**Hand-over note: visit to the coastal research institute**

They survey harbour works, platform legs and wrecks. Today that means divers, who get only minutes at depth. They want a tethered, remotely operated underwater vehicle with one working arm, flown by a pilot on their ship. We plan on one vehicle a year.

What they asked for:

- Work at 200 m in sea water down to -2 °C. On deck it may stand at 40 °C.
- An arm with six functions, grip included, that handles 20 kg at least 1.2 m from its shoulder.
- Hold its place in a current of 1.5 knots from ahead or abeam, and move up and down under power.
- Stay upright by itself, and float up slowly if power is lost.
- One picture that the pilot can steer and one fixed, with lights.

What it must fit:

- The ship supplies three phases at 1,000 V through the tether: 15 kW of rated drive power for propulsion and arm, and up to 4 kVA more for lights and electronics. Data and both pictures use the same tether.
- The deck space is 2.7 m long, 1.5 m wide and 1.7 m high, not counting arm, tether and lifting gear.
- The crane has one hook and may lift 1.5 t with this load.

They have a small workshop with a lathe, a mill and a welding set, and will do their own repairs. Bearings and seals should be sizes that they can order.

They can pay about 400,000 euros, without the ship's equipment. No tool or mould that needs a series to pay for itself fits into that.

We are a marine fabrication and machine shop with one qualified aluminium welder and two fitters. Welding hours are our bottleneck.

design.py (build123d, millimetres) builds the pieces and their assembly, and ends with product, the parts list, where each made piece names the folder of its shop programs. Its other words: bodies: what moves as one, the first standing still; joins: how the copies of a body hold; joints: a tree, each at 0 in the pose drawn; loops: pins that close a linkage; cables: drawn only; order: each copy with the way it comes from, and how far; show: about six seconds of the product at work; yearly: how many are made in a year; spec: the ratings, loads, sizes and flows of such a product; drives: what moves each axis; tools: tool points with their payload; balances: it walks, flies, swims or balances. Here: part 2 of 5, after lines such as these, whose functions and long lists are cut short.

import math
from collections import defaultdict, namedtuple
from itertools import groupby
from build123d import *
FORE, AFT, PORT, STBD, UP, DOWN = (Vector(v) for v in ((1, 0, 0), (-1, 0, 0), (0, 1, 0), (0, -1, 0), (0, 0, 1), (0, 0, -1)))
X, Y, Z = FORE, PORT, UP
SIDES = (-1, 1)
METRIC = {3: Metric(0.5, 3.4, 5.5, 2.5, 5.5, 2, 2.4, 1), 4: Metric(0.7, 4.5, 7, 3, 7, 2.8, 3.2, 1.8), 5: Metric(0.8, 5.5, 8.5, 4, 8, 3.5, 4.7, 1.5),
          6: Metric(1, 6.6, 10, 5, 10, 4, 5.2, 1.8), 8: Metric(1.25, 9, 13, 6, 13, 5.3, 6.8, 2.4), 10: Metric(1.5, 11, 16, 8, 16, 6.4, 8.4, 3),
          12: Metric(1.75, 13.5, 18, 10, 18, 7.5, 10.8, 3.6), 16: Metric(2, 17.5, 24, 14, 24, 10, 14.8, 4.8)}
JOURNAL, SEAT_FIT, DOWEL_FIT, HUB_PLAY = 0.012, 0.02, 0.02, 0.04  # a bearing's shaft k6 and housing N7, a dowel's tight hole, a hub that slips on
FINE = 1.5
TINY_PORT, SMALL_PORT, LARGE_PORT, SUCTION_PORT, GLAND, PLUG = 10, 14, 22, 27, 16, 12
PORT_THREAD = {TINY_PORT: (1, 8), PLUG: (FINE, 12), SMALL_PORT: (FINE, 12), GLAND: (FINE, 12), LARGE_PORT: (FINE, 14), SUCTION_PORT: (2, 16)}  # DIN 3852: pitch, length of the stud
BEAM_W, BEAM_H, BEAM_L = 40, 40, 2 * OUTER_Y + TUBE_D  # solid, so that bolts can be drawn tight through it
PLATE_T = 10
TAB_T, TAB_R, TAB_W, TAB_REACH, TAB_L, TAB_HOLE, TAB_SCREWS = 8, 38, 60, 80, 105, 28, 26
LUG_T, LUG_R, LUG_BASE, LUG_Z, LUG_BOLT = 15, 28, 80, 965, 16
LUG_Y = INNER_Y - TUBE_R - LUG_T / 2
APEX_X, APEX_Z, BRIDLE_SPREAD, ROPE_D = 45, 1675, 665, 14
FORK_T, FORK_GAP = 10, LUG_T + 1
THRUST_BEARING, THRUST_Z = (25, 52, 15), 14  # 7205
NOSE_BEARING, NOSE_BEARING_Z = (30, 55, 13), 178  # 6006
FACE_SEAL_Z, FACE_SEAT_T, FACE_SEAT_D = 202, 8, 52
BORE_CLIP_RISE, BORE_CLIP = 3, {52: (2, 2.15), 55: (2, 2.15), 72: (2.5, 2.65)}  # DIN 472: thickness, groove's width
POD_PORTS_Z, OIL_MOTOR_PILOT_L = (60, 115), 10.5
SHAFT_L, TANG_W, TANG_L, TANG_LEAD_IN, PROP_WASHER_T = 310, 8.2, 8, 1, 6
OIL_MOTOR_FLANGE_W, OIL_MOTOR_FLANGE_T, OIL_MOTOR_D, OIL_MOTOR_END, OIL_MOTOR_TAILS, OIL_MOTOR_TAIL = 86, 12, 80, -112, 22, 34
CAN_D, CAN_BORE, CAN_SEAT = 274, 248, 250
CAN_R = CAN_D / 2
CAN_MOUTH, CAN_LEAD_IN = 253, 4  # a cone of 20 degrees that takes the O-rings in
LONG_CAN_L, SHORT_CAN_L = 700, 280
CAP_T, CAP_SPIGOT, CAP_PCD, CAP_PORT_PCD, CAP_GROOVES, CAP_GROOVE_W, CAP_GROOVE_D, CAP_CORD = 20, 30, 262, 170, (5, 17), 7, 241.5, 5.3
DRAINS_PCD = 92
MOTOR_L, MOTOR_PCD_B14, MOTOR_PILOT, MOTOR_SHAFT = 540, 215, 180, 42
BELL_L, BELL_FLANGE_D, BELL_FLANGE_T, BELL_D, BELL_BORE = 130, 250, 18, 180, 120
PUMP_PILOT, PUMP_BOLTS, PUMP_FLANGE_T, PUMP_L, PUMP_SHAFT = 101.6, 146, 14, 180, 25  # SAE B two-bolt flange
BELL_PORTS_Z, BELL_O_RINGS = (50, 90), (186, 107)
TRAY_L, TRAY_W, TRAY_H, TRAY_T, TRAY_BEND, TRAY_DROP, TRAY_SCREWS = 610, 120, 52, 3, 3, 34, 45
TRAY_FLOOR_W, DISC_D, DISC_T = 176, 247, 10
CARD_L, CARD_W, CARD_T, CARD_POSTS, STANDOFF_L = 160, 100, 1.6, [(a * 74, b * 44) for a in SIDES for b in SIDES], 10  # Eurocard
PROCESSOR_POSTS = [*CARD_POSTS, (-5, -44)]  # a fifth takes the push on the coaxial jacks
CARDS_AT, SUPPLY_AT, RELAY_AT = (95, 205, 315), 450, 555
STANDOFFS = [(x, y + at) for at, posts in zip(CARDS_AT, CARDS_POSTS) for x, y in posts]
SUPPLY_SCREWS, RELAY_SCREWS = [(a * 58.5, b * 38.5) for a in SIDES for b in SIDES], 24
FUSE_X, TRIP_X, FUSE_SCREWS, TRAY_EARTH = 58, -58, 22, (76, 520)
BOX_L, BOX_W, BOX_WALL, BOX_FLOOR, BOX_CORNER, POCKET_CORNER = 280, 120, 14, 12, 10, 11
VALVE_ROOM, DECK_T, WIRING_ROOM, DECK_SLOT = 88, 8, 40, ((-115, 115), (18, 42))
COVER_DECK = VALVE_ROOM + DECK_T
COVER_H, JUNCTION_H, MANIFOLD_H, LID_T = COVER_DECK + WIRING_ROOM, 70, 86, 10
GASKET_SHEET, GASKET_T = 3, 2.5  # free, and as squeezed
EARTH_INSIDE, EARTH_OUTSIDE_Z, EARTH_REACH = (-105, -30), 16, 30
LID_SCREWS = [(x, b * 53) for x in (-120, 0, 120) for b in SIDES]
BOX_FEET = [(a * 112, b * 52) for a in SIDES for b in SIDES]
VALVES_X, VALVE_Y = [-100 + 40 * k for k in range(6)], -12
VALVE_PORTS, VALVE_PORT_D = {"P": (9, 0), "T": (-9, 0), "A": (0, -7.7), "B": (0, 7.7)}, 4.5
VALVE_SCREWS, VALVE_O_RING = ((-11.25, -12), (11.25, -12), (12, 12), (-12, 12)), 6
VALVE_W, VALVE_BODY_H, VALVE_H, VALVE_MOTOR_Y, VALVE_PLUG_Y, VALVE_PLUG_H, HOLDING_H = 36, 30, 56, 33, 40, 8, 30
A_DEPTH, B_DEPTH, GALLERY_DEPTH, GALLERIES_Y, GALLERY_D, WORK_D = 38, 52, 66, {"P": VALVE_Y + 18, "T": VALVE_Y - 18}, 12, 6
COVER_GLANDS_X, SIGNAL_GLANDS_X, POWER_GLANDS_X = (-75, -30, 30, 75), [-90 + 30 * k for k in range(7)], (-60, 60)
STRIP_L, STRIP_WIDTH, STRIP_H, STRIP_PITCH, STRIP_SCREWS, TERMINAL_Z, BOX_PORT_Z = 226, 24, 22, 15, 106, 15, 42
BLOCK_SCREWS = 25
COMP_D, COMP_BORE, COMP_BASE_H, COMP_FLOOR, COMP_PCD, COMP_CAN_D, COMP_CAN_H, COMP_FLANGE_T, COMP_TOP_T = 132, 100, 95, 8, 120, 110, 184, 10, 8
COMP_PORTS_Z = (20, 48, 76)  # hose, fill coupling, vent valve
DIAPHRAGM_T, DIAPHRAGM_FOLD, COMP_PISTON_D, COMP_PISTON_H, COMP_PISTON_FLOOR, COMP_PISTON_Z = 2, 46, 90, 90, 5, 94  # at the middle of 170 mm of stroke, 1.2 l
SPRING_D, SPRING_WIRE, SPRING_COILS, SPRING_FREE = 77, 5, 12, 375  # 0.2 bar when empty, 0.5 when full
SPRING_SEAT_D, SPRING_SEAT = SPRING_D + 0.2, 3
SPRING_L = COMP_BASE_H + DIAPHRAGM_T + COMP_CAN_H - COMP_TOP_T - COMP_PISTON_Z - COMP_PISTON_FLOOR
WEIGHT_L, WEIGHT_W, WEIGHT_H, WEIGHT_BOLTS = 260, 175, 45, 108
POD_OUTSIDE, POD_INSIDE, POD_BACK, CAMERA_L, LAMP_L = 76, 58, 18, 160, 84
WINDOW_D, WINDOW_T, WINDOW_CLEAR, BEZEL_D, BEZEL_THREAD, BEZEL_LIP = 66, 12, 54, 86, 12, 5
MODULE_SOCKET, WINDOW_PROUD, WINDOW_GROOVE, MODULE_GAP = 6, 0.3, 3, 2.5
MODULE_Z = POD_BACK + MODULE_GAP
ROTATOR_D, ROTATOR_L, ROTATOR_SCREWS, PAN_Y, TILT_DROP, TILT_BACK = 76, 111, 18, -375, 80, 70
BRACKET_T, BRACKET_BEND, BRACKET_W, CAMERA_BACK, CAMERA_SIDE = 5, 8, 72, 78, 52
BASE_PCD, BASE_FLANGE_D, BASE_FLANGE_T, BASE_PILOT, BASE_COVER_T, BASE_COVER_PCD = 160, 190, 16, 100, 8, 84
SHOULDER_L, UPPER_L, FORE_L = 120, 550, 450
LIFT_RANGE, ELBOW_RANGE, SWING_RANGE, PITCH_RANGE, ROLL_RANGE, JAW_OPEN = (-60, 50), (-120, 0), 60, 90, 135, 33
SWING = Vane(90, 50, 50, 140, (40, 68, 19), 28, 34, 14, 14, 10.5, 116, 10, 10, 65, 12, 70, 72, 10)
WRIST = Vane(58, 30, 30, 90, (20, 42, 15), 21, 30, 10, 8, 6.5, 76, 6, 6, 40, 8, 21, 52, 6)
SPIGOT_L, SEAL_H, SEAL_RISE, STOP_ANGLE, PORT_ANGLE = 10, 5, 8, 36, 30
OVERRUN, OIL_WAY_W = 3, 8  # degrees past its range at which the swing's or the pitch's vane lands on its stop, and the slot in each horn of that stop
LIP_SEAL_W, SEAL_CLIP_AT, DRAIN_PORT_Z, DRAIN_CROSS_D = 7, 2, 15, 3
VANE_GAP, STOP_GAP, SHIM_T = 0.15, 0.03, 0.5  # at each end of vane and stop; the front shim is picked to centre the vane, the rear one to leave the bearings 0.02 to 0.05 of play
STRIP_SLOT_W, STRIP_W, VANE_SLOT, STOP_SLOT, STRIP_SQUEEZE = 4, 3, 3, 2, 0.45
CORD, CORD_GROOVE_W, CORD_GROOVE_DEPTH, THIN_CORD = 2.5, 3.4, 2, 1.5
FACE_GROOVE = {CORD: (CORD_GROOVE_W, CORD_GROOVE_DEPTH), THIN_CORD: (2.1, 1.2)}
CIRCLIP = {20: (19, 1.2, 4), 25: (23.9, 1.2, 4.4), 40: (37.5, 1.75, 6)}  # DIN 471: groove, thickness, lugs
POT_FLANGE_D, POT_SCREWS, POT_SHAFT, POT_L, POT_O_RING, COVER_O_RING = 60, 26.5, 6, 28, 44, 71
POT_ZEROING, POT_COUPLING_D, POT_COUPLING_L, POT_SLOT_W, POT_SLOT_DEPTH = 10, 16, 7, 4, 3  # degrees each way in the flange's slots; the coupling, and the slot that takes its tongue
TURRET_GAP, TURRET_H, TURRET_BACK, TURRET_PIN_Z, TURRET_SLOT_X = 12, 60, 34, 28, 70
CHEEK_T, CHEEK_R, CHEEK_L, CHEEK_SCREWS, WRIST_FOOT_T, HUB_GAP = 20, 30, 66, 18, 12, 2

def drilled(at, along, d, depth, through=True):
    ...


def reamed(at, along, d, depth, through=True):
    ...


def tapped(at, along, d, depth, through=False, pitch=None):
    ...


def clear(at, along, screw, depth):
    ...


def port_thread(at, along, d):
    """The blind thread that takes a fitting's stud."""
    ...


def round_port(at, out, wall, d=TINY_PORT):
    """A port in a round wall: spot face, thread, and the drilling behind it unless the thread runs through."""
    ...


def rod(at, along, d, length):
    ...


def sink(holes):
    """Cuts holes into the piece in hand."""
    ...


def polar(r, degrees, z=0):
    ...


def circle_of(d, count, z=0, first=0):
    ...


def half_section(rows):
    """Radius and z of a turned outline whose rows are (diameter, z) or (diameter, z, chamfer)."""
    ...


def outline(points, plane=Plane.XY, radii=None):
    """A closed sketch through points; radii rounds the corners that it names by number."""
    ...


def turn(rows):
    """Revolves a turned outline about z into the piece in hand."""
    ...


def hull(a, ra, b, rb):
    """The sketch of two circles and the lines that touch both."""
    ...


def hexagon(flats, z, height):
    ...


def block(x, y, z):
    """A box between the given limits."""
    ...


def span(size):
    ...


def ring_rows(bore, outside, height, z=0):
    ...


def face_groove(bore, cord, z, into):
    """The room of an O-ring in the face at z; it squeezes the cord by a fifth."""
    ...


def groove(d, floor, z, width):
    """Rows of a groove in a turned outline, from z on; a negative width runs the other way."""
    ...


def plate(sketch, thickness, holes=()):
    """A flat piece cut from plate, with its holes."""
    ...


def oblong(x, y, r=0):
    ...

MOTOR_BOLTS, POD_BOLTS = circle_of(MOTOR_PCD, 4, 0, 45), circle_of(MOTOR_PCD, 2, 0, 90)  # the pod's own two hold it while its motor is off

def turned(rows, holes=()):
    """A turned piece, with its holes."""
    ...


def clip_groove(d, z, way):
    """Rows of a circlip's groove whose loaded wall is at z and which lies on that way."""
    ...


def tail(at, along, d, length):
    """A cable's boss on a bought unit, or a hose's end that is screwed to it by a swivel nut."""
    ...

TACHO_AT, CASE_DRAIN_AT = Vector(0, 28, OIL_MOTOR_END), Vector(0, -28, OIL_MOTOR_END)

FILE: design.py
def make_thruster_motor():
    pilot, flange = THRUST_BEARING[1] - 0.05, -PLATE_T - OIL_MOTOR_FLANGE_T
    with BuildPart() as motor:
        extrude(oblong(span(OIL_MOTOR_FLANGE_W), span(OIL_MOTOR_FLANGE_W), 8).moved(Pos(0, 0, flange)), OIL_MOTOR_FLANGE_T, dir=Z)
        add(rod(Z * flange, Z, pilot, OIL_MOTOR_FLANGE_T), mode=Mode.SUBTRACT)
        turn([(0, OIL_MOTOR_END), (OIL_MOTOR_D, OIL_MOTOR_END, 4), *groove(OIL_MOTOR_D, OIL_MOTOR_D - 3, OIL_MOTOR_END + 26, 2),
              (OIL_MOTOR_D, -PLATE_T), (pilot, -PLATE_T), *groove(pilot, THRUST_BEARING[1] - 2 * CORD_GROOVE_DEPTH, 5, CORD_GROOVE_W), (pilot, OIL_MOTOR_PILOT_L, 0.5), (42, OIL_MOTOR_PILOT_L), (42, -3),
              (20.1, -3), (20.1, -50), (56, -50), (56, -90), (0, -90)])
        sink([clear(p + Z * flange, Z, 8, OIL_MOTOR_FLANGE_T) for p in MOTOR_BOLTS])
        for side in SIDES:
            tail((side * OIL_MOTOR_TAILS, 0, OIL_MOTOR_END), -Z, 26, OIL_MOTOR_TAIL)
        tail(TACHO_AT, -Z, 12, 14)
        tail(CASE_DRAIN_AT, -Z, 14, OIL_MOTOR_TAIL)
    return motor.part


def make_thruster_motor_rotor():
    with BuildPart() as rotor:
        turn([(0, -89.5), (55.5, -89.5), (55.5, -50.1), (20, -50.1), (20, -1), (0, -1)])
        add(block(span(18), span(TANG_W + 0.1), (-1, TANG_L + TANG_LEAD_IN)))
        chamfer(rotor.edges().group_by(Axis.Z)[-1], TANG_LEAD_IN)
    return rotor.part


def make_face_seal_seat():
    return turned(ring_rows(NOSE_BEARING[0] + 1, FACE_SEAT_D, FACE_SEAT_T))


def make_face_seal_cup():
    return turned(ring_rows(FACE_SEAT_D, NOSE_BEARING[1] + 0.7, FACE_SEAT_T))


def make_bore_circlip(d):
    r = (d + BORE_CLIP_RISE) / 2
    with BuildPart() as clip:
        with BuildSketch():
            Circle(r)
            with Locations((0, -0.8)):
                Circle(r - 4.2, mode=Mode.SUBTRACT)
            with Locations((0, 4 - r)):
                Rectangle(22, 4)
                Rectangle(9, 12, mode=Mode.SUBTRACT)
        extrude(amount=BORE_CLIP[d][0])
    return clip.part


def make_face_seal_head():
    return turned([(NOSE_BEARING[0] - 0.4, -11), (38, -11), (38, -8), (46, -8), (46, -3), (40, -3), (40, 0), (NOSE_BEARING[0] - 0.4, 0)])


# ---------------------------------------------------------------- Power unit: z from the motor's face toward the pump

BELL_HOUSING = [(MOTOR_PILOT, 0, 0.5), (BELL_FLANGE_D, 0, 1), (BELL_FLANGE_D, BELL_FLANGE_T, 1), (BELL_D, BELL_FLANGE_T), (BELL_D, BELL_L, 1), (PUMP_PILOT, BELL_L, 0.5),
                (PUMP_PILOT, BELL_L - 12), (BELL_BORE, BELL_L - 12), (BELL_BORE, 5), (MOTOR_PILOT, 5)]
MOTOR_SCREWS = [tapped(p, -Z, 12, 25) for p in circle_of(MOTOR_PCD_B14, 4, 0, 45)]
BELL_HOUSING_HOLES = [clear(hole.at, Z, 12, BELL_FLANGE_T) for hole in MOTOR_SCREWS] + [tapped(p, -Z, 12, 24) for p in circle_of(PUMP_BOLTS, 2, BELL_L)]
MOTOR_CABLE, MOTOR_OIL = Vector(0, CAN_R, 24 - MOTOR_L), Vector(0, CAN_R, 70 - MOTOR_L)
MOTOR_BLEED = port_thread((0, CAN_R + 4, 170 - MOTOR_L), -Y, TINY_PORT)  # the end of the line of compensating oil
PUMP_PRESSURE, PUMP_SUCTION, PUMP_DRAIN = Vector(0, 70, BELL_L + 145), Vector(0, 70, BELL_L + 95), Vector(0, 70, BELL_L + 45)


BELL_PORTS = [round_port((0, BELL_D / 2, z), Y, (BELL_D - BELL_BORE) / 2) for z in BELL_PORTS_Z]


def make_bell_housing():
    with BuildPart() as bell:
        turn(BELL_HOUSING)
        add([face_groove(bore, CORD, z, into) for bore, z, into in zip(BELL_O_RINGS, (0, BELL_L), (Z, -Z))], mode=Mode.SUBTRACT)
        sink(sum(BELL_PORTS, BELL_HOUSING_HOLES))
    return bell.part


def make_main_motor():
    with BuildPart() as motor:
        turn([(0, -MOTOR_L), (CAN_D, -MOTOR_L, 10), *groove(CAN_D, CAN_D - 4, 45 - MOTOR_L, 3), *groove(CAN_D, CAN_D - 4, -70, 3), (CAN_D, 0, 3), (MOTOR_PILOT - 0.05, 0),
              (MOTOR_PILOT - 0.05, 4, 0.5), (45.1, 4), (45.1, -110), (152, -110), (152, -430), (0, -430)])
        add(rod(MOTOR_BLEED.at, -Y, 20, 8))
        sink([*MOTOR_SCREWS, MOTOR_BLEED])
        tail(MOTOR_CABLE, Y, 30, 36)
        tail(MOTOR_OIL, Y, 14, 24)
    return motor.part


def keyed_shaft(rows, d, key, z):
    with BuildPart() as shaft:
        turn(rows)
        add(block((0, d / 2 + 3), span(key), z))
    return shaft.part


def make_main_motor_rotor():
    return keyed_shaft([(0, -429), (150, -429), (150, -110.1), (45, -110.1), (45, 14), (MOTOR_SHAFT, 14), (MOTOR_SHAFT, 64, 1), (0, 64)], MOTOR_SHAFT, 12, (18, 60))


def make_pump():
    with BuildPart() as pump:
        add(rod(Z * (BELL_L - 9), Z, PUMP_PILOT - 0.05, 9))
        extrude(oblong(span(174), span(120), 40).moved(Pos(0, 0, BELL_L)), PUMP_FLANGE_T, dir=Z)
        extrude(oblong(span(120), span(140), 25).moved(Pos(0, 0, BELL_L + PUMP_FLANGE_T)), PUMP_L - PUMP_FLANGE_T, dir=Z)
        add([rod(Z * (BELL_L - 9), Z, 30.1, 50), rod(Z * (BELL_L + 40), Z, 86, 90)], mode=Mode.SUBTRACT)
        sink([clear(p, Z, 12, PUMP_FLANGE_T) for p in circle_of(PUMP_BOLTS, 2, BELL_L)])
        for at, d in ((PUMP_PRESSURE, 28), (PUMP_SUCTION, 44), (PUMP_DRAIN, 18)):
            tail(at, Y, d, 36)
    return pump.part


def make_pump_rotor():
    return keyed_shaft([(0, 76), (PUMP_SHAFT, 76, 1), (PUMP_SHAFT, 114), (30, 114), (30, BELL_L + 40.1), (85, BELL_L + 40.1), (85, BELL_L + 129), (0, BELL_L + 129)], PUMP_SHAFT, 8, (80, 110))


def make_coupling():
    with BuildPart() as coupling:
        turn([(MOTOR_SHAFT, 14), (80, 14, 1), (80, 52), (95, 52), (95, 88), (70, 88), (70, 114, 1), (PUMP_SHAFT, 114), (PUMP_SHAFT, 70), (MOTOR_SHAFT, 70)])
        add([block((0, MOTOR_SHAFT / 2 + 3.3), span(12), (14, 70)), block((0, PUMP_SHAFT / 2 + 3.3), span(8), (70, 114))], mode=Mode.SUBTRACT)
    return coupling.part


# ---------------------------------------------------------------- Pressure housings: z from the tube's mouth inward


def can_rows(length):
    seat = CAP_SPIGOT + 3
    inside = [(CAN_MOUTH, 0), (CAN_SEAT, CAN_LEAD_IN), (CAN_SEAT, seat), (CAN_BORE, seat + 2)]
    return [(CAN_D, 0, 1), (CAN_D, length, 1), *[(d, length - z) for d, z in inside], *reversed(inside)]


def can_holes(length):
    return [tapped(p, way, 6, 14) for z, way in ((0, Z), (length, -Z)) for p in circle_of(CAP_PCD, 4, z, 45)]


def make_electronics_tube():
    return turned(can_rows(LONG_CAN_L), can_holes(LONG_CAN_L))


CAN_BLEED = round_port((0, CAN_R, SHORT_CAN_L / 2), Y, (CAN_D - CAN_BORE) / 2)


def make_oil_tube():
    return turned(can_rows(SHORT_CAN_L), can_holes(SHORT_CAN_L) + CAN_BLEED)


END_CAP = [(0, -CAP_T), (CAN_D, -CAP_T, 1), (CAN_D, 0, 0.5), (CAN_SEAT - 0.1, 0), *[row for z in CAP_GROOVES for row in groove(CAN_SEAT - 0.1, CAP_GROOVE_D, z, CAP_GROOVE_W)],
           (CAN_SEAT - 0.1, CAP_SPIGOT, 1.5), (0, CAP_SPIGOT)]
CAP_SCREWS = [clear(p, Z, 6, CAP_T) for p in circle_of(CAP_PCD, 4, -CAP_T, 45)] + [tapped(p, Z, 6, CAP_T, True) for p in circle_of(CAP_PCD, 2, -CAP_T)]  # two of its screws jack it off
CAP_PORTS = circle_of(CAP_PORT_PCD, 8, -CAP_T)
BLIND_CAP_HOLES = [*CAP_SCREWS, tapped(Z * CAP_SPIGOT, -Z, 12, 24)]
RESERVOIR_PORTS = {"drain": (0, LARGE_PORT), "suction": (1, SUCTION_PORT), "sensor": (3, LARGE_PORT), "oil": (4, LARGE_PORT), "return": (5, LARGE_PORT), "relief": (7, LARGE_PORT)}
# Every thruster motor and every vane actuator has a drain hose of its own to the reservoir
DRAIN_PORTS = dict(zip(("surge port", "swing", "heave fore", "heave aft", "surge starboard", "sway aft", "sway fore", "pitch", "roll"), [*circle_of(DRAINS_PCD, 8, -CAP_T, 22.5), -Z * CAP_T]))


def cap_port(at, d):
    return [port_thread(at, Z, d), drilled(at, Z, d - 5, CAP_T + CAP_SPIGOT)]


PORT_CAP_HOLES = [*CAP_SCREWS, *[hole for p in CAP_PORTS for hole in cap_port(p, LARGE_PORT)], *[tapped((b * TRAY_SCREWS, 0, CAP_SPIGOT), -Z, 6, 12) for b in SIDES]]
RESERVOIR_CAP_HOLES = [*CAP_SCREWS, *[hole for k, d in RESERVOIR_PORTS.values() for hole in cap_port(CAP_PORTS[k], d)], *[hole for at in DRAIN_PORTS.values() for hole in cap_port(at, TINY_PORT)]]


def make_reservoir_cap():
    return turned(END_CAP, RESERVOIR_CAP_HOLES)


def make_blind_cap():
    return turned(END_CAP, BLIND_CAP_HOLES)


def make_port_cap():
    return turned(END_CAP, PORT_CAP_HOLES)


# The tray lies with x across and y along it, its underside on z = 0
RELAY_AND_FUSE_SCREWS = [at for b in SIDES for at in ((b * RELAY_SCREWS, RELAY_AT), *[(x, RELAY_AT + b * FUSE_SCREWS) for x in (FUSE_X, TRIP_X)])]
TRAY_FLOOR_HOLES = [*[reamed((x, y, TRAY_T), DOWN, 4.2, TRAY_T) for x, y in STANDOFFS], *[clear((x, y + SUPPLY_AT, TRAY_T), DOWN, 3, TRAY_T) for x, y in SUPPLY_SCREWS],
                    *[clear((x, y, TRAY_T), DOWN, 4, TRAY_T) for x, y in (*RELAY_AND_FUSE_SCREWS, TRAY_EARTH)]]
TRAY_END_HOLES = [clear((b * TRAY_SCREWS, y, TRAY_DROP), way, 6, TRAY_T) for y, way in ((0, Y), (TRAY_L, -Y)) for b in SIDES]
TRAY_SHOULDER = 25


def make_card_tray():
    t, r = TRAY_T, TRAY_BEND
    section = [(0, TRAY_H), (0, 0), (TRAY_L, 0), (TRAY_L, TRAY_H), (TRAY_L - t, TRAY_H), (TRAY_L - t, t), (t, t), (t, TRAY_H)]
    with BuildPart() as tray:
        extrude(outline(section, Plane.YZ, {1: r + t, 2: r + t, 5: r, 6: r}), TRAY_W / 2, both=True)
        extrude(oblong(span(TRAY_FLOOR_W), (TRAY_SHOULDER, TRAY_L - TRAY_SHOULDER), 5), t, dir=Z)
        sink(TRAY_FLOOR_HOLES + TRAY_END_HOLES)
    return tray.part


DISC_HOLES = [clear((b * TRAY_SCREWS, 0, 0), Z, 6, DISC_T) for b in SIDES] + [drilled((0, b * 72, 0), Z, 60, DISC_T) for b in SIDES]


def make_tray_disc():
    with BuildPart() as disc:
        Cylinder(DISC_D / 2, DISC_T, align=(Align.CENTER, Align.CENTER, Align.MIN))
        sink(DISC_HOLES)
    return disc.part


def card(posts):
    return plate(oblong(span(CARD_L), span(CARD_W)), CARD_T, [drilled((x, y, CARD_T), DOWN, 3.2, CARD_T) for x, y in posts])


def make_processor_card():
    return card(PROCESSOR_POSTS)


def make_servo_card():
    return card(CARD_POSTS)


SUPPLY_THREADS = [tapped((x, y, 0), Z, 3, 5) for x, y in SUPPLY_SCREWS]


def make_power_supply():
    with BuildPart() as supply:
        add(block(span(159), span(97), (0, 30)))
        add(block((62.5, 80), span(70), (18, 30)), mode=Mode.SUBTRACT)
        with Locations((-8.5, 0, 30)):
            with GridLocations(12, 1, 10, 1):
                Box(4, 70, 3, mode=Mode.SUBTRACT)
        sink(SUPPLY_THREADS)
    return supply.part


def make_lamp_relay():
    with BuildPart() as relay:
        add(block(span(58), span(45), (0, 23)))
        add([block((b * RELAY_SCREWS - 6, b * RELAY_SCREWS + 6), span(12), (4, 23)) for b in SIDES], mode=Mode.SUBTRACT)
        sink([clear((b * RELAY_SCREWS, 0, 0), Z, 4, 4) for b in SIDES])
    return relay.part


def make_lamp_fuse():
    with BuildPart() as holder:
        add([block(span(18), span(2 * FUSE_SCREWS + 10), (0, 4)), block(span(18), span(2 * FUSE_SCREWS - 10), (0, 23))])
        sink([clear((0, b * FUSE_SCREWS, 0), Z, 4, 4) for b in SIDES])
    return holder.part


TRIP_H = 40


def make_earth_leakage_trip():
    with BuildPart() as trip:
        add([block(span(44), span(2 * FUSE_SCREWS + 10), (0, 4)), block(span(44), span(2 * FUSE_SCREWS - 10), (0, TRIP_H))])
        sink([clear((0, b * FUSE_SCREWS, 0), Z, 4, 4) for b in SIDES])
    return trip.part


TRANSFORMER_D, TRANSFORMER_H = 230, 150


def make_transformer():
    with BuildPart() as transformer:
        turn(ring_rows(METRIC[12].clear, TRANSFORMER_D, TRANSFORMER_H))
        fillet(transformer.edges().filter_by(GeomType.CIRCLE).sort_by(SortBy.RADIUS)[-2:], 25)
    return transformer.part


def make_port_sensor():
    with BuildPart() as sensor:
        turn([(0, -12), (LARGE_PORT, -12, 1), (LARGE_PORT, 0), (26, 0), (26, 50, 2), (0, 50)])
        add(hexagon(30, 0, 10))
    return sensor.part


def make_depth_sensor():
    return make_port_sensor()


def make_oil_sensor():
    return make_port_sensor()


# ---------------------------------------------------------------- Valve packs and junction boxes

BOX_FEET_HOLES = [tapped((x, y, 0), UP, 8, 14) for x, y in BOX_FEET]
WORK_PORTS = [(Vector(x, side * BOX_W / 2, MANIFOLD_H - depth), Y * side) for x in VALVES_X for side, depth in ((-1, A_DEPTH), (1, B_DEPTH))]
LINE_PORTS = [(Vector(side * BOX_L / 2, y, MANIFOLD_H - GALLERY_DEPTH), X * side) for y in GALLERIES_Y.values() for side in SIDES]
STATIONS = [Vector(x, VALVE_Y, MANIFOLD_H) for x in VALVES_X]


def valve_drilling(station, port):
    """From a valve's port: A and B straight down to their cross drillings, P and T aslant to their galleries."""
    at = station + VALVE_PORTS[port]
    way = Vector(0, GALLERIES_Y[port] - at.Y, -GALLERY_DEPTH) if port in GALLERIES_Y else DOWN * {"A": A_DEPTH, "B": B_DEPTH}[port]
    return drilled(at, way.normalized(), VALVE_PORT_D, way.length - (GALLERY_D / 2 - 0.5 if port in GALLERIES_Y else 1), False)


VALVE_DRILLINGS = [valve_drilling(station, port) for station in STATIONS for port in VALVE_PORTS]
MANIFOLD_HOLES = [*[drilled(at, -out, GALLERY_D, BOX_L / 2) for at, out in LINE_PORTS], *[port_thread(at, -out, LARGE_PORT) for at, out in LINE_PORTS],
                  *[drilled(at, -out, WORK_D, abs(at.Y - VALVE_Y) - VALVE_PORTS["B"][1] + 2.5, False) for at, out in WORK_PORTS], *[port_thread(at, -out, SMALL_PORT) for at, out in WORK_PORTS],
                  *[tapped(station + p, DOWN, 5, 11.5) for station in STATIONS for p in VALVE_SCREWS], *[tapped((x, y, MANIFOLD_H), DOWN, 6, 14) for x, y in LID_SCREWS], *BOX_FEET_HOLES]
BOX_OUTLINE, BOX_ROOM = (span(BOX_L), span(BOX_W), BOX_CORNER), (span(BOX_L - 2 * BOX_WALL), span(BOX_W - 2 * BOX_WALL), POCKET_CORNER)


def make_manifold():
    with BuildPart() as manifold:
        extrude(oblong(*BOX_OUTLINE), MANIFOLD_H, dir=Z)
        sink(MANIFOLD_HOLES)
        sink([hole._replace(at=hole.at - hole.along, depth=hole.depth + 1) for hole in VALVE_DRILLINGS])
    return manifold.part


def wall_ports(places, d, z):
    return [tapped((x, side * BOX_W / 2, z), -Y * side, d, BOX_WALL, True, FINE) for side in SIDES for x in places]


def end_port(side, z):
    return tapped((side * BOX_L / 2, 0, z), -X * side, SMALL_PORT, BOX_WALL, True, FINE)


def open_box(height, floor, holes):
    """A box whose room runs from floor[0] to floor[1]."""
    with BuildPart() as box:
        extrude(oblong(*BOX_OUTLINE), height, dir=Z)
        extrude(oblong(*BOX_ROOM).moved(Pos(0, 0, floor[0])), floor[1] - floor[0], dir=Z, mode=Mode.SUBTRACT)
        sink(holes)
    return box.part


def lid_holes(thickness):
    return [clear((x, y, thickness), DOWN, 6, thickness) for x, y in LID_SCREWS]


COVER_GLANDS, SIGNAL_GLANDS, POWER_GLANDS = (wall_ports(*row) for row in (
    (COVER_GLANDS_X, GLAND, COVER_DECK + TERMINAL_Z), (SIGNAL_GLANDS_X, GLAND, BOX_FLOOR + TERMINAL_Z), (POWER_GLANDS_X, LARGE_PORT, BOX_FLOOR + TERMINAL_Z)))
BOX_OIL_PORTS = [end_port(side, BOX_PORT_Z) for side in SIDES]
LID_BLEED = tapped(Z * LID_T, DOWN, TINY_PORT, LID_T, True, PORT_THREAD[TINY_PORT][0])
DECK_SLOTS = [(DECK_SLOT[0], sorted(side * y for y in DECK_SLOT[1]), POCKET_CORNER) for side in SIDES]
DECK_HOLES = [tapped((b * STRIP_SCREWS, 0, COVER_DECK), DOWN, 4, DECK_T, True) for b in SIDES]
VALVE_COVER_HOLES, LID_HOLES = [*COVER_GLANDS, *BOX_OIL_PORTS, *lid_holes(COVER_H), *DECK_HOLES], [*lid_holes(LID_T), LID_BLEED]
EARTH_HOLES = [tapped((*EARTH_INSIDE, BOX_FLOOR), DOWN, 4, 7.5), tapped((0, BOX_W / 2, EARTH_OUTSIDE_Z), -Y, 4, 7.5)]
STRIP_HOLES = [tapped((b * STRIP_SCREWS, 0, BOX_FLOOR), DOWN, 4, 7.5) for b in SIDES]
JUNCTION_HOLES = [*BOX_OIL_PORTS, *BOX_FEET_HOLES, *[tapped((x, y, JUNCTION_H), DOWN, 6, 16) for x, y in LID_SCREWS], *STRIP_HOLES]
SIGNAL_BOX_HOLES, POWER_BOX_HOLES = SIGNAL_GLANDS + JUNCTION_HOLES + EARTH_HOLES[:1], POWER_GLANDS + JUNCTION_HOLES + EARTH_HOLES


def make_valve_cover():
    """The valves stand under its deck; above it, under a lid, is a room for the wiring. With the valves' plugs drawn it lifts off, wired."""
    with BuildPart() as cover:
        add(open_box(COVER_H, (0, VALVE_ROOM), VALVE_COVER_HOLES))
        extrude(oblong(*BOX_ROOM).moved(Pos(0, 0, COVER_DECK)), WIRING_ROOM, dir=Z, mode=Mode.SUBTRACT)
        for way in DECK_SLOTS:
            extrude(oblong(*way), COVER_H, dir=Z, mode=Mode.SUBTRACT)
    return cover.part


def make_signal_box():
    return open_box(JUNCTION_H, (BOX_FLOOR, JUNCTION_H), SIGNAL_BOX_HOLES)


def make_power_box():
    return open_box(JUNCTION_H, (BOX_FLOOR, JUNCTION_H), POWER_BOX_HOLES)


def make_box_lid():
    return plate(oblong(*BOX_OUTLINE), LID_T, LID_HOLES)


def make_box_gasket():
    return open_box(GASKET_SHEET, (0, GASKET_SHEET), lid_holes(GASKET_SHEET))


def valve_face(height, ports):
    """The screw holes of a valve, and its ports, each with the room for an O-ring."""
    depth = FACE_GROOVE[THIN_CORD][1]
    sink([clear(p, Z, 5, height) for p in VALVE_SCREWS] + [drilled(p, Z, VALVE_PORT_D, ports) for p in VALVE_PORTS.values()])
    add([rod(Vector(p), Z, VALVE_O_RING + 2 * THIN_CORD + 0.2, depth) for p in VALVE_PORTS.values()], mode=Mode.SUBTRACT)


def servo_valve():
    """Its force motor has a permanent magnet: the spool leaves its centre one way or the other as the current does."""
    with BuildPart() as valve:
        extrude(oblong(span(VALVE_W), (-20, VALVE_MOTOR_Y + 15), 3), VALVE_BODY_H, dir=Z)
        add([rod(Y * VALVE_MOTOR_Y, Z, 30, VALVE_H), rod(Vector(0, VALVE_PLUG_Y, VALVE_H), Z, 12, VALVE_PLUG_H)])
        valve_face(VALVE_BODY_H, 10)
    return valve.part


def make_thruster_valve():
    return servo_valve()


def make_arm_valve():
    return servo_valve()


def make_holding_valve():
    """Two seated counterbalance valves under an arm's valve: they lock the actuator's oil in, and let it go at 160 bar."""
    with BuildPart() as valve:
        extrude(oblong(span(VALVE_W), span(44), 3), HOLDING_H, dir=Z)
        add(rod((0, -32, HOLDING_H / 2), Y, 22, 64))
        valve_face(HOLDING_H, HOLDING_H)
    return valve.part


def make_terminal_strip():
    with BuildPart() as strip:
        add(block(span(STRIP_L), span(STRIP_WIDTH), (0, 6)))
        with Locations((0, 0, STRIP_H - 8)):
            with GridLocations(STRIP_PITCH, 1, 13, 1):
                Box(12, STRIP_WIDTH, 16)
        sink([clear((b * STRIP_SCREWS, 0, 0), Z, 4, 6) for b in SIDES])
    return strip.part


BLOCK_THREADS = [tapped((0, b * BLOCK_SCREWS, 0), UP, 8, 14) for b in SIDES]
BLOCK_L, BLOCK_W, BLOCK_H, BLOCK_TAIL, BLOCK_PORT_Z = 70, 76, 60, 30, MANIFOLD_H - GALLERY_DEPTH
ACCUMULATOR_PORT = port_thread(Z * BLOCK_H, DOWN, LARGE_PORT)


def block_port(out):
    return out * (BLOCK_L / 2) + Z * BLOCK_PORT_Z if out.X else Vector()


def line_block(outs):
    """The head of a unit in the pressure line, with its hose tails."""
    extrude(oblong(span(BLOCK_L), span(BLOCK_W), 6), BLOCK_H, dir=Z)
    sink(BLOCK_THREADS)
    for out in outs:
        tail(block_port(out), out, 28, BLOCK_TAIL)


def make_oil_filter():
    with BuildPart() as unit:
        line_block((X, -X))
        turn([(0, BLOCK_H), (66, BLOCK_H), (66, 220, 10), (0, 220)])
        add(hexagon(24, 220, 12))
    return unit.part


def make_relief_valve():
    with BuildPart() as unit:
        line_block((X, -X, DOWN))
        sink([ACCUMULATOR_PORT])
        add(rod((0, -BLOCK_W / 2, 40), -Y, 24, 50))
    return unit.part


def make_accumulator():
    with BuildPart() as unit:
        turn([(0, -12), (LARGE_PORT, -12, 1), (LARGE_PORT, 0), (28, 0), (28, 110, 2), (0, 110)])
        add(hexagon(30, 0, 14))
        revolve(outline([(0, 16), (37, 16), (37, 98), (0, 98)], Plane.XZ, {1: 22, 2: 22}), Axis.Z)
    return unit.part


# ---------------------------------------------------------------- Compensators

COMP_SCREWS = circle_of(COMP_PCD, 4, 0, 45)
COMP_PORTS = [round_port((COMP_D / 2, 0, z), X, (COMP_D - COMP_BORE) / 2, SMALL_PORT) for z in COMP_PORTS_Z]
COMPENSATOR_BASE = [(0, 0), (COMP_D, 0, 1), (COMP_D, COMP_BASE_H, 1), (COMP_BORE, COMP_BASE_H, 1), (COMP_BORE, COMP_FLOOR), (0, COMP_FLOOR)]
COMPENSATOR_BASE_HOLES = [clear(p, Z, 5, COMP_BASE_H) for p in COMP_SCREWS]
COMPENSATOR_CAN = [(COMP_BORE, 0, 1), (COMP_D, 0, 1), (COMP_D, COMP_FLANGE_T, 1), (COMP_CAN_D, COMP_FLANGE_T), (COMP_CAN_D, COMP_CAN_H, 2), (20, COMP_CAN_H), (20, COMP_CAN_H - COMP_TOP_T),
                   (SPRING_SEAT_D, COMP_CAN_H - COMP_TOP_T), (SPRING_SEAT_D, COMP_CAN_H - COMP_TOP_T - SPRING_SEAT, 0.5), (COMP_BORE, COMP_CAN_H - COMP_TOP_T - SPRING_SEAT)]
COMPENSATOR_CAN_HOLES = [clear(p, Z, 5, COMP_FLANGE_T) for p in COMP_SCREWS]
COMPENSATOR_PISTON = [(0, 0), (COMP_PISTON_D, 0, 1), (COMP_PISTON_D, COMP_PISTON_H, 1), (SPRING_D + 3, COMP_PISTON_H, 1), (SPRING_D + 3, COMP_PISTON_FLOOR + 2 * SPRING_SEAT),
                      (SPRING_SEAT_D, COMP_PISTON_FLOOR + SPRING_SEAT), (SPRING_SEAT_D, COMP_PISTON_FLOOR), (0, COMP_PISTON_FLOOR)]


def make_compensator_base():
    return turned(COMPENSATOR_BASE, sum(COMP_PORTS, COMPENSATOR_BASE_HOLES))


def make_compensator_can():
    return turned(COMPENSATOR_CAN, COMPENSATOR_CAN_HOLES)


def make_compensator_piston():
    return turned(COMPENSATOR_PISTON)


def make_compensator_spring():
    return turned(ring_rows(SPRING_D - 2 * SPRING_WIRE, SPRING_D, SPRING_L))


def make_rolling_diaphragm():
    seat, fold, skin, flange = COMP_PISTON_Z - COMP_BASE_H, DIAPHRAGM_FOLD, 1, DIAPHRAGM_T + 0.4  # the flange is drawn free
    rows = [(COMP_BORE - 2 * skin, 0), (COMP_D, 0), (COMP_D, flange), (COMP_BORE, flange), (COMP_BORE, fold, 1.5), (COMP_PISTON_D, fold, 1.5), (COMP_PISTON_D, seat), (0, seat),
            (0, seat - skin), (COMP_PISTON_D + 2 * skin, seat - skin), (COMP_PISTON_D + 2 * skin, fold - skin, 1), (COMP_BORE - 2 * skin, fold - skin, 1)]
    return turned(rows, [clear(p, Z, 5, flange) for p in COMP_SCREWS])


def screw_in_valve(rows):
    with BuildPart() as valve:
        stud = PORT_THREAD[SMALL_PORT][1]
        turn([(0, -stud), (SMALL_PORT, -stud, 0.8), (SMALL_PORT, 0), *rows])
        add(hexagon(19, 0, 7))
    return valve.part


def make_fill_coupling():
    return screw_in_valve([(17, 0), (17, 14), (12, 14), *groove(12, 10, 20, 3), (12, 30, 1), (0, 30)])


def make_vent_valve():
    return screw_in_valve([(17, 0), *groove(17, 13, 12, 3), (17, 20, 1), (0, 20)])


# ---------------------------------------------------------------- Cameras, lamps and instruments: z from the rear face forward

BACK_SCREWS = [tapped((0, b * TAB_SCREWS, 0), Z, 6, 12.5) for b in SIDES]
POD_HOLES = [*BACK_SCREWS, tapped((0, 0, 0), Z, GLAND, POD_BACK, True, FINE)]
LAMP_EARTH = tapped((14, 0, POD_BACK), -Z, 4, 7.5)


def pod_rows(length):
    """A housing whose nose has the bezel's thread, M76 x 1.5, and the window's seat."""
    seat, gland = length + WINDOW_PROUD - WINDOW_T, WINDOW_D + 2 * CORD_GROOVE_DEPTH
    return [(0, 0), (POD_OUTSIDE, 0, 1), *groove(POD_OUTSIDE, POD_OUTSIDE - 2.6, length - BEZEL_THREAD - 4, 4), (POD_OUTSIDE, length, 1), (WINDOW_D + 0.2, length, 0.5),
            *groove(WINDOW_D + 0.2, gland, length - WINDOW_GROOVE, -CORD_GROOVE_W), (WINDOW_D + 0.2, seat), (POD_INSIDE, seat, 0.5), (POD_INSIDE, POD_BACK), (0, POD_BACK)]


BEZEL_DEPTH = BEZEL_THREAD + WINDOW_PROUD
BEZEL = [(POD_OUTSIDE, 0), (BEZEL_D, 0, 1), (BEZEL_D, BEZEL_DEPTH + BEZEL_LIP, 2), (WINDOW_CLEAR, BEZEL_DEPTH + BEZEL_LIP, 2), (WINDOW_CLEAR, BEZEL_DEPTH),
         (POD_OUTSIDE + 1, BEZEL_DEPTH), (POD_OUTSIDE + 1, BEZEL_DEPTH - 4), (POD_OUTSIDE, BEZEL_DEPTH - 4)]
WINDOW = [(0, 0), (WINDOW_D, 0, 0.5), (WINDOW_D, WINDOW_T, 0.5), (0, WINDOW_T)]


def make_camera_housing():
    return turned(pod_rows(CAMERA_L), POD_HOLES)


def make_lamp_housing():
    return turned(pod_rows(LAMP_L), [*POD_HOLES, LAMP_EARTH])


def make_bezel():
    return turned(BEZEL)


def make_camera_window():
    return turned(WINDOW)


def make_lamp_window():
    return turned(WINDOW)

def make_module_spring():
    """A curved washer that presses the camera or lamp against its window; drawn 0.4 higher than it sits."""
    r, sheet, rise = POD_INSIDE / 2 - 1, 0.6, MODULE_GAP + 0.4
    with BuildPart() as washer:
        with BuildSketch(Plane.XZ):
            with BuildLine():
                for z in (0, sheet):
                    ThreePointArc((-r - 0.5, z), (0, z + rise - sheet), (r + 0.5, z))
                for side in SIDES:
                    Line((side * (r + 0.5), 0), (side * (r + 0.5), sheet))
            make_face()
        extrude(amount=POD_INSIDE, both=True)
        Cylinder(r, 4 * rise, mode=Mode.INTERSECT)
        Hole(20)
    return washer.part


def make_camera_module():
    d, length = POD_INSIDE - 0.2, CAMERA_L + WINDOW_PROUD - WINDOW_T - MODULE_Z
    return turned([(0, MODULE_SOCKET), (24, MODULE_SOCKET), (24, 0), (d, 0, 1), (d, length), (46, length), (40, length - 8), (30, length - 8), (26, length - 4), (0, length - 3)])


def make_halogen_lamp():
    d, length = POD_INSIDE - 0.2, LAMP_L + WINDOW_PROUD - WINDOW_T - MODULE_Z
    return turned([(0, MODULE_SOCKET), (38, MODULE_SOCKET), (38, 0), (d, 0, 1), (d, length), (51, length), (44, length - 16), (24, length - 32), (10, length - 34), (10, length - 14, 3), (0, length - 14)])


BOSS_L = 26


def instrument(rows):
    """A bought unit that sits on a tab, with its cable's boss through it."""
    with BuildPart() as unit:
        turn(rows)
        sink(BACK_SCREWS)
        tail((0, 0, 0), -Z, 18, BOSS_L)
    return unit.part


def make_sonar():
    return instrument([(0, 0), (76, 0, 2), (76, 120), (70, 120), (70, 124), (84, 124, 2), (84, 190, 22), (0, 190)])


def make_compass():
    return instrument([(0, 0), (90, 0, 2), (90, 14), (80, 14), (80, 100, 8), (0, 100)])


def make_altimeter():
    return instrument([(0, 0), (70, 0, 2), (70, 60), (64, 60), (64, 80, 3), (0, 80)])


def make_rotator():
    return instrument([(0, 0), (ROTATOR_D, 0, 2), *groove(ROTATOR_D, ROTATOR_D - 2, 18, 1.5), (ROTATOR_D, ROTATOR_L - 13, 3), (20.1, ROTATOR_L - 13), (20.1, 60), (0, 60)])


OUTPUT_SCREWS = [tapped((0, b * ROTATOR_SCREWS, ROTATOR_L), -Z, 6, 12, True) for b in SIDES]


def make_rotator_output():
    return turned([(0, 60), (20, 60), (20, ROTATOR_L - 12), (56, ROTATOR_L - 12), (56, ROTATOR_L, 1), (0, ROTATOR_L)], OUTPUT_SCREWS)


def bracket_holes(reach, rise):
    base = [clear((0, b * ROTATOR_SCREWS, 0), Z, 6, BRACKET_T) for b in SIDES]
    return base, [clear((reach, b * TAB_SCREWS, rise), X, 6, BRACKET_T) for b in SIDES] + [drilled((reach, 0, rise), X, TAB_HOLE, BRACKET_T)]


BRACKET_TOE = 28


def bracket(reach, rise):
    """An angle that lies on a rotator's output and carries a unit on the inside of its upright, at x = reach."""
    t, top = BRACKET_T, rise + BRACKET_TOE
    section = [(-BRACKET_TOE, 0), (reach + t, 0), (reach + t, top), (reach, top), (reach, t), (-BRACKET_TOE, t)]
    with BuildPart() as angle:
        extrude(outline(section, Plane.XZ, {1: BRACKET_BEND + t, 4: BRACKET_BEND}), BRACKET_W / 2, both=True)
        sink(sum(bracket_holes(reach, rise), []))
    return angle.part


def make_pan_bracket():
    return bracket(TILT_BACK, TILT_DROP)


def make_camera_bracket():
    return bracket(CAMERA_BACK, CAMERA_SIDE)


# ---------------------------------------------------------------- Rigging and trim


def fork(at, toward):
    """A rope's or cable's fork on a lug, pinned along y."""
    with BuildPart(mode=Mode.PRIVATE) as end:
        with BuildSketch(Plane.XZ):
            add(hull((0, 0), 20, (52, 0), 14))
        extrude(amount=FORK_GAP / 2 + FORK_T, both=True)
        add([block((-30, 42), span(FORK_GAP), span(60)), rod(-Y * 30, Y, LUG_BOLT + 0.5, 60)], mode=Mode.SUBTRACT)
    return Plane(origin=at, x_dir=toward, z_dir=Vector(toward).cross(Y)).location * end.part


BRIDLE_FEET = [Vector(APEX_X + a * BRIDLE_SPREAD, b * LUG_Y, LUG_Z) for a in SIDES for b in SIDES]


def make_bridle():
    apex = Vector(APEX_X, 0, APEX_Z)
    with BuildPart() as bridle:
        add(rod(apex - Z * 22, Z, 40, 34))
        for foot in BRIDLE_FEET:
            toward = Vector(APEX_X - foot.X, 0, APEX_Z - LUG_Z).normalized()
            start = foot + toward * 52
            way = (apex - start).normalized()
            add([fork(foot, toward), rod(start, way, ROPE_D, (apex - start).length - 16), rod(start + way * 4, way, ROPE_D + 8, 90)])
        with BuildSketch(Plane.YZ.offset(APEX_X)):  # the eye for the crane's hook
            with Locations((0, APEX_Z + 90)):
                SlotOverall(190, 56, rotation=90)
                SlotOverall(190 - 2 * ROPE_D, 56 - 2 * ROPE_D, rotation=90, mode=Mode.SUBTRACT)
        extrude(amount=ROPE_D / 2, both=True)
    return bridle.part


TERMINATION_L, TERMINATION_EXIT = 330, Vector(-95, 0, 28)


def make_tether_termination():
    with BuildPart() as termination:
        add(fork((0, 0, 0), AFT))
        add(Rot(0, -90, 0) * Solid.revolve(outline(half_section([(0, 50), (60, 50, 6), (60, 150), (54, 150), (30, TERMINATION_L), (0, TERMINATION_L)]), Plane.XZ).face(), 360, Axis.Z))
        tail(TERMINATION_EXIT, UP, 30, 22)
    return termination.part


def make_trim_weight():
    return plate(oblong(span(WEIGHT_W), span(WEIGHT_L), 10), WEIGHT_H, [clear((0, b * WEIGHT_BOLTS, 0), UP, 10, WEIGHT_H) for b in SIDES])


def make_anode():
    with BuildPart() as anode:
        with BuildSketch():
            SlotOverall(60, BEAM_W)
        extrude(amount=20, taper=10)
        add(rod((0, 0, 0), DOWN, 10, BEAM_H + 14))
    return anode.part


# ---------------------------------------------------------------- Vane actuators: z from the rear face toward the output, the stop on +x


def chamber(v):
    """Where the chamber of vane actuator v begins and ends."""
    return v.rear + v.spigot, v.rear + v.spigot + v.length


def ring_length(v):
    return v.length + 2 * v.spigot


def front_face(v):
    return v.rear + ring_length(v) + v.front


def stop_radius(v):
    return (v.bore + v.hub) / 4


def seal_seat(v):
    """How far below the front cap's face the shaft seal begins and ends; a circlip keeps it in."""
    start = SEAL_CLIP_AT + BORE_CLIP[v.seal][1]
    return start, start + LIP_SEAL_W


def vane_cap_rows(v, flange, outside, sealed=False):
    """A cap with its outer face on z = 0: outside, spigot with O-ring, hub seal's pocket, bearing seat, and the shaft seal's seat if it has one."""
    shaft, seat, top, spigot = v.bearing[0], v.bearing[1] - SEAT_FIT, flange + v.spigot, v.bore - 0.05
    mouth = [(seat, seal_seat(v)[1]), (v.seal, seal_seat(v)[1]), *groove(v.seal, v.seal + BORE_CLIP_RISE, SEAL_CLIP_AT, BORE_CLIP[v.seal][1])[::-1]] if sealed else []
    return [(v.seal if sealed else seat, 0, 0.5), *outside, (v.outside, flange, 0.5), (spigot, flange), *groove(spigot, v.bore - 2 * CORD_GROOVE_DEPTH, flange + 3, CORD_GROOVE_W), (spigot, top, 0.5),
            (v.hub, top), (v.hub, top - SEAL_H), (shaft + 0.4, top - SEAL_H), (shaft + 0.4, flange + 1.5), (round(seat) - 8, flange + 1.5), (round(seat) - 8, flange), (seat, flange), *mouth]


def vane_drain(v):
    """It joins both bearings' rooms to the reservoir: what passes the hub seals flows off, and the shaft seal has only the compensator's 0.35 bar to hold."""
    return round_port(polar(v.outside / 2, PORT_ANGLE, DRAIN_PORT_Z), polar(1, PORT_ANGLE), (v.outside - v.bearing[1]) / 2)


def vane_cap_holes(v, flange, threaded):
    ties = [tapped(p, -Z, v.screw, flange if v is SWING else flange - 6, v is SWING) if threaded else clear(p, -Z, v.screw, flange) for p in circle_of(v.pcd, 6, flange)]
    return ties + [reamed((stop_radius(v), 0, flange + v.spigot), -Z, v.dowel - DOWEL_FIT, (v.dowel_l - v.length) / 2 + 0.5, False)]


def pot_holes(at, along, across):
    return [tapped(Vector(at) + across * (b * POT_SCREWS), along, 3, 7) for b in SIDES]


SWING_BASE = vane_cap_rows(SWING, SWING.rear, [(BASE_FLANGE_D, 0, 1), (BASE_FLANGE_D, BASE_FLANGE_T, 1), (SWING.outside, BASE_FLANGE_T)])
SWING_BASE_HOLES = [*vane_cap_holes(SWING, SWING.rear, True), *[clear(p, -Z, 12, BASE_FLANGE_T) for p in circle_of(BASE_PCD, 6, BASE_FLANGE_T)], *[tapped(p, Z, 5, 11) for p in circle_of(BASE_COVER_PCD, 3, 0, 30)]]
SWING_CAP, SWING_CAP_HOLES = vane_cap_rows(SWING, SWING.front, [(SWING.outside, 0, 2)], True), vane_cap_holes(SWING, SWING.front, False)
WRIST_REAR_CAP, WRIST_REAR_CAP_HOLES = vane_cap_rows(WRIST, WRIST.rear, [(WRIST.outside, 0, 1)]), vane_cap_holes(WRIST, WRIST.rear, False) + pot_holes((0, 0, 0), Z, Y)
WRIST_FRONT_CAP, WRIST_FRONT_CAP_HOLES = vane_cap_rows(WRIST, WRIST.front, [(WRIST.outside, 0, 3)], True), vane_cap_holes(WRIST, WRIST.front, True)
BEARING_COVER = [(24, -BASE_COVER_T), (BASE_PILOT - 0.05, -BASE_COVER_T, 1), (BASE_PILOT - 0.05, 0), (SWING.bearing[1] - 0.08, 0), (SWING.bearing[1] - 0.08, 2.5, 0.5), (24, 2.5)]
BEARING_COVER_HOLES = [*[clear(p, Z, 5, BASE_COVER_T) for p in circle_of(BASE_COVER_PCD, 3, -BASE_COVER_T, 30)], *pot_holes(-Z * BASE_COVER_T, Z, X)]


def make_swing_base():
    return turned(SWING_BASE, SWING_BASE_HOLES)


def make_swing_cap():
    return turned(SWING_CAP, SWING_CAP_HOLES + vane_drain(SWING))


def make_wrist_rear_cap():
    return turned(WRIST_REAR_CAP, WRIST_REAR_CAP_HOLES)


def make_wrist_front_cap():
    return turned(WRIST_FRONT_CAP, WRIST_FRONT_CAP_HOLES + vane_drain(WRIST))


def make_bearing_cover():
    with BuildPart() as cover:
        turn(BEARING_COVER)
        add(face_groove(COVER_O_RING, THIN_CORD, 0, -Z), mode=Mode.SUBTRACT)
        sink(BEARING_COVER_HOLES)
    return cover.part


def vane_ring_rows(v):
    return [(v.bore, 0, 1), (v.outside, 0, 0.5), (v.outside, ring_length(v), 0.5), (v.bore, ring_length(v), 1)]


def vane_ports(v):
    return [round_port(polar(v.outside / 2, b * PORT_ANGLE, ring_length(v) / 2), polar(1, b * PORT_ANGLE), (v.outside - v.bore) / 2) for b in SIDES]


def vane_ring_holes(v):
    return [clear(p, Z, v.screw, ring_length(v)) for p in circle_of(v.pcd, 6)]


def make_swing_ring():
    return turned(vane_ring_rows(SWING), sum(vane_ports(SWING), vane_ring_holes(SWING)))


def make_wrist_ring():
    return turned(vane_ring_rows(WRIST), sum(vane_ports(WRIST), vane_ring_holes(WRIST)))


def vane_shaft_rows(v):
    """The shaft as turned: the vane is milled from its collar."""
    d, (low, high), end = v.bearing[0] + JOURNAL, chamber(v), front_face(v) + v.out
    stack = v.spigot + v.bearing[2] + SHIM_T + CIRCLIP[v.bearing[0]][1]
    rear = [(0, 1 - BASE_COVER_T), (20, 1 - BASE_COVER_T, 0.5), (20, 3), (d, 3, 1)] if v is SWING else [(0, 1), (d, 1, 1)]
    return [*rear, *clip_groove(d, low - stack, 1), (d, low + VANE_GAP), (v.bore - 0.1, low + VANE_GAP), (v.bore - 0.1, high - VANE_GAP), (d, high - VANE_GAP),
            *clip_groove(d, high + stack, -1), (d, end, 1), (0, end)]


def cross_pin_z(v):
    return front_face(v) + (TURRET_GAP + TURRET_PIN_Z if v is SWING else HUB_GAP + CHEEK_T / 2)


def vane_shaft_holes(v):
    """The two drillings that join the rear bearing's room to the front one's, and the cross pin's hole."""
    rear, cross, r = vane_shaft_rows(v)[0][1], chamber(v)[1] + v.spigot - 2, v.bearing[0] / 2
    return [drilled(Z * rear, Z, v.drain, cross + 1 - rear, False), drilled((0, r, cross), -Y, DRAIN_CROSS_D, r), reamed((0, r, cross_pin_z(v)), -Y, v.pin, 2 * r)]


def sensor_slot(z):
    """The slot along x, round the end face at z, in which a potentiometer's coupling floats."""
    add(block(span(30), span(POT_SLOT_W), (z - POT_SLOT_DEPTH, z + POT_SLOT_DEPTH)), mode=Mode.SUBTRACT)


def vane_shaft(v):
    low, high = chamber(v)
    with BuildPart() as shaft:
        turn(vane_shaft_rows(v))
        with BuildSketch(Plane.XY.offset(low), mode=Mode.PRIVATE) as kept:
            Circle(v.hub / 2)
            Rectangle(v.bore, v.vane, align=(Align.MAX, Align.CENTER))
            fillet([corner for corner in kept.vertices() if -v.hub < corner.X < 0 and abs(corner.Y) > 1], v.fillet)
        with BuildSketch(Plane.XY.offset(low)):
            Circle(v.bore / 2 + 1)
            add(kept.sketch_local, mode=Mode.SUBTRACT)
        extrude(amount=v.length, mode=Mode.SUBTRACT)
        add(block((-v.bore / 2, VANE_SLOT - v.bore / 2), span(STRIP_SLOT_W), (low, high)), mode=Mode.SUBTRACT)
        with BuildSketch(Plane.YZ.offset(-v.bore / 2)):  # the slot goes on down both ends of the vane
            with Locations((0, low + VANE_GAP), (0, high - VANE_GAP)):
                SlotOverall(2 * VANE_SLOT, STRIP_SLOT_W, rotation=90)
        extrude(amount=(v.bore - v.hub) / 2, mode=Mode.SUBTRACT)
        sensor_slot(vane_shaft_rows(v)[0][1])
        sink(vane_shaft_holes(v))
    return shaft.part


def make_swing_shaft():
    return vane_shaft(SWING)


def make_wrist_shaft():
    return vane_shaft(WRIST)


def stop_length(v):
    return v.length - 2 * STOP_GAP


def vane_stop_holes(v):
    return [reamed((stop_radius(v), 0, stop_length(v)), -Z, v.dowel, stop_length(v))]


def vane_stop(v, sector):
    with BuildPart() as stop:
        with BuildSketch():
            Circle(v.bore / 2 - 0.03)
            Circle(v.hub / 2 + 0.1, mode=Mode.SUBTRACT)
            add(outline(sector), mode=Mode.INTERSECT)
        extrude(amount=stop_length(v))
        add(block((0, v.hub / 2 + 0.1 + STOP_SLOT), span(STRIP_SLOT_W), (0, v.length)), mode=Mode.SUBTRACT)
        sink(vane_stop_holes(v))
    return stop.part


def oil_way_floor(v):
    """How far to each side a wide stop's slots begin: just short of the ports."""
    return polar(v.bore / 2, PORT_ANGLE).Y - 2.5


def wide_stop(v, limit):
    """Its horns take the vane's flank, clear of the fillet at its root; a slot in each leads the oil from its port to the vane."""
    root = Vector(v.hub / 2 + v.fillet, -v.vane / 2)
    flank = [p.rotate(Axis.Z, 180 - limit - OVERRUN) for p in (root - polar(v.hub / 2, 30), root, Vector(v.bore, root.Y))]
    half = [*[(p.X, p.Y) for p in flank], (v.bore, v.bore)]
    slot = [stop_length(v) / 2 + z for z in span(OIL_WAY_W)]
    with BuildPart() as stop:
        add(vane_stop(v, [*[(x, -y) for x, y in half], *reversed(half)]))
        add([block(span(v.bore), sorted((side * oil_way_floor(v), side * v.bore)), slot) for side in SIDES], mode=Mode.SUBTRACT)
    return stop.part


def make_swing_stop():
    return wide_stop(SWING, SWING_RANGE)


def make_pitch_stop():
    return wide_stop(WRIST, PITCH_RANGE)


def make_wrist_stop():
    return vane_stop(WRIST, [(0, 0), *[tuple(polar(WRIST.bore, b * STOP_ANGLE / 2))[:2] for b in SIDES]])


def make_vane_seal(v):
    """A C round the vane's tip and ends, drawn free."""
    (low, high), tip, root = chamber(v), -v.bore / 2, -v.hub / 2
    outer, inner = STRIP_SQUEEZE, VANE_SLOT + VANE_GAP
    side = [(root, low - outer), (tip - outer, low - outer), (tip - outer, high + outer), (root, high + outer), (root, high - inner), (tip + VANE_SLOT, high - inner), (tip + VANE_SLOT, low + inner), (root, low + inner)]
    with BuildPart() as seal:
        extrude(outline(side, Plane.XZ), STRIP_W / 2, both=True)
        chamfer(seal.edges().filter_by(Plane.XZ), 0.8)
    return seal.part


def make_stop_seal(v):
    with BuildPart() as strip:
        add(block((v.hub / 2 - 0.3, v.hub / 2 + 0.1 + STOP_SLOT), span(STRIP_W), (0, stop_length(v))))
    return strip.part


def make_hub_seal(v):
    """It fills the corner between the cap's pocket and the hub's shoulder, where the seals of vane and stop end; drawn free."""
    bore, top = v.bearing[0] + 0.4, SEAL_H + VANE_GAP + 0.65
    return turned([(bore, 0, 2.5), (v.hub, 0), (v.hub, top), (bore, top, 2.5)])


def make_shim(d):
    return turned(ring_rows(d + 0.1, {20: 28, 40: 50}[d], SHIM_T))


POT_LEAD = Vector(15, 0, POT_L - 7)


def make_potentiometer():
    room = POT_COUPLING_D + 2
    slots = [Edge.make_circle(POT_SCREWS, start_angle=middle - POT_ZEROING, end_angle=middle + POT_ZEROING) for middle in (90, 270)]
    with BuildPart() as body:
        turn([(room, 0), (POT_FLANGE_D, 0), (POT_FLANGE_D, 4, 0.5), (30, 4), (30, POT_L, 2), (0, POT_L), (0, 18), (POT_SHAFT + 0.1, 18), (POT_SHAFT + 0.1, POT_COUPLING_L + 1), (room, POT_COUPLING_L + 1)])
        add(face_groove(POT_O_RING, THIN_CORD, 0, Z), mode=Mode.SUBTRACT)
        with BuildSketch():
            for arc in slots:
                SlotArc(arc, METRIC[3].clear)
        extrude(amount=4, mode=Mode.SUBTRACT)
        tail(POT_LEAD, X, 9, 9)
    return body.part


def make_potentiometer_shaft():
    """Its Oldham coupling takes up the joint's play and end float; drawn in one"""
    tip, hub = -0.5 - POT_SLOT_DEPTH, POT_COUPLING_L - 0.5
    with BuildPart() as shaft:
        turn([(0, tip), (POT_COUPLING_D, tip, 0.5), (POT_COUPLING_D, hub), (POT_SHAFT, hub), (POT_SHAFT, 18), (0, 18)])
        add([block(span(POT_COUPLING_D), sorted((side * (POT_SLOT_W / 2 - 0.01), side * POT_COUPLING_D)), (tip, -0.5)) for side in SIDES], mode=Mode.SUBTRACT)
    return shaft.part


# ---------------------------------------------------------------- Links

LIFT_AXIS = Vector(SHOULDER_L, 0, TURRET_H)
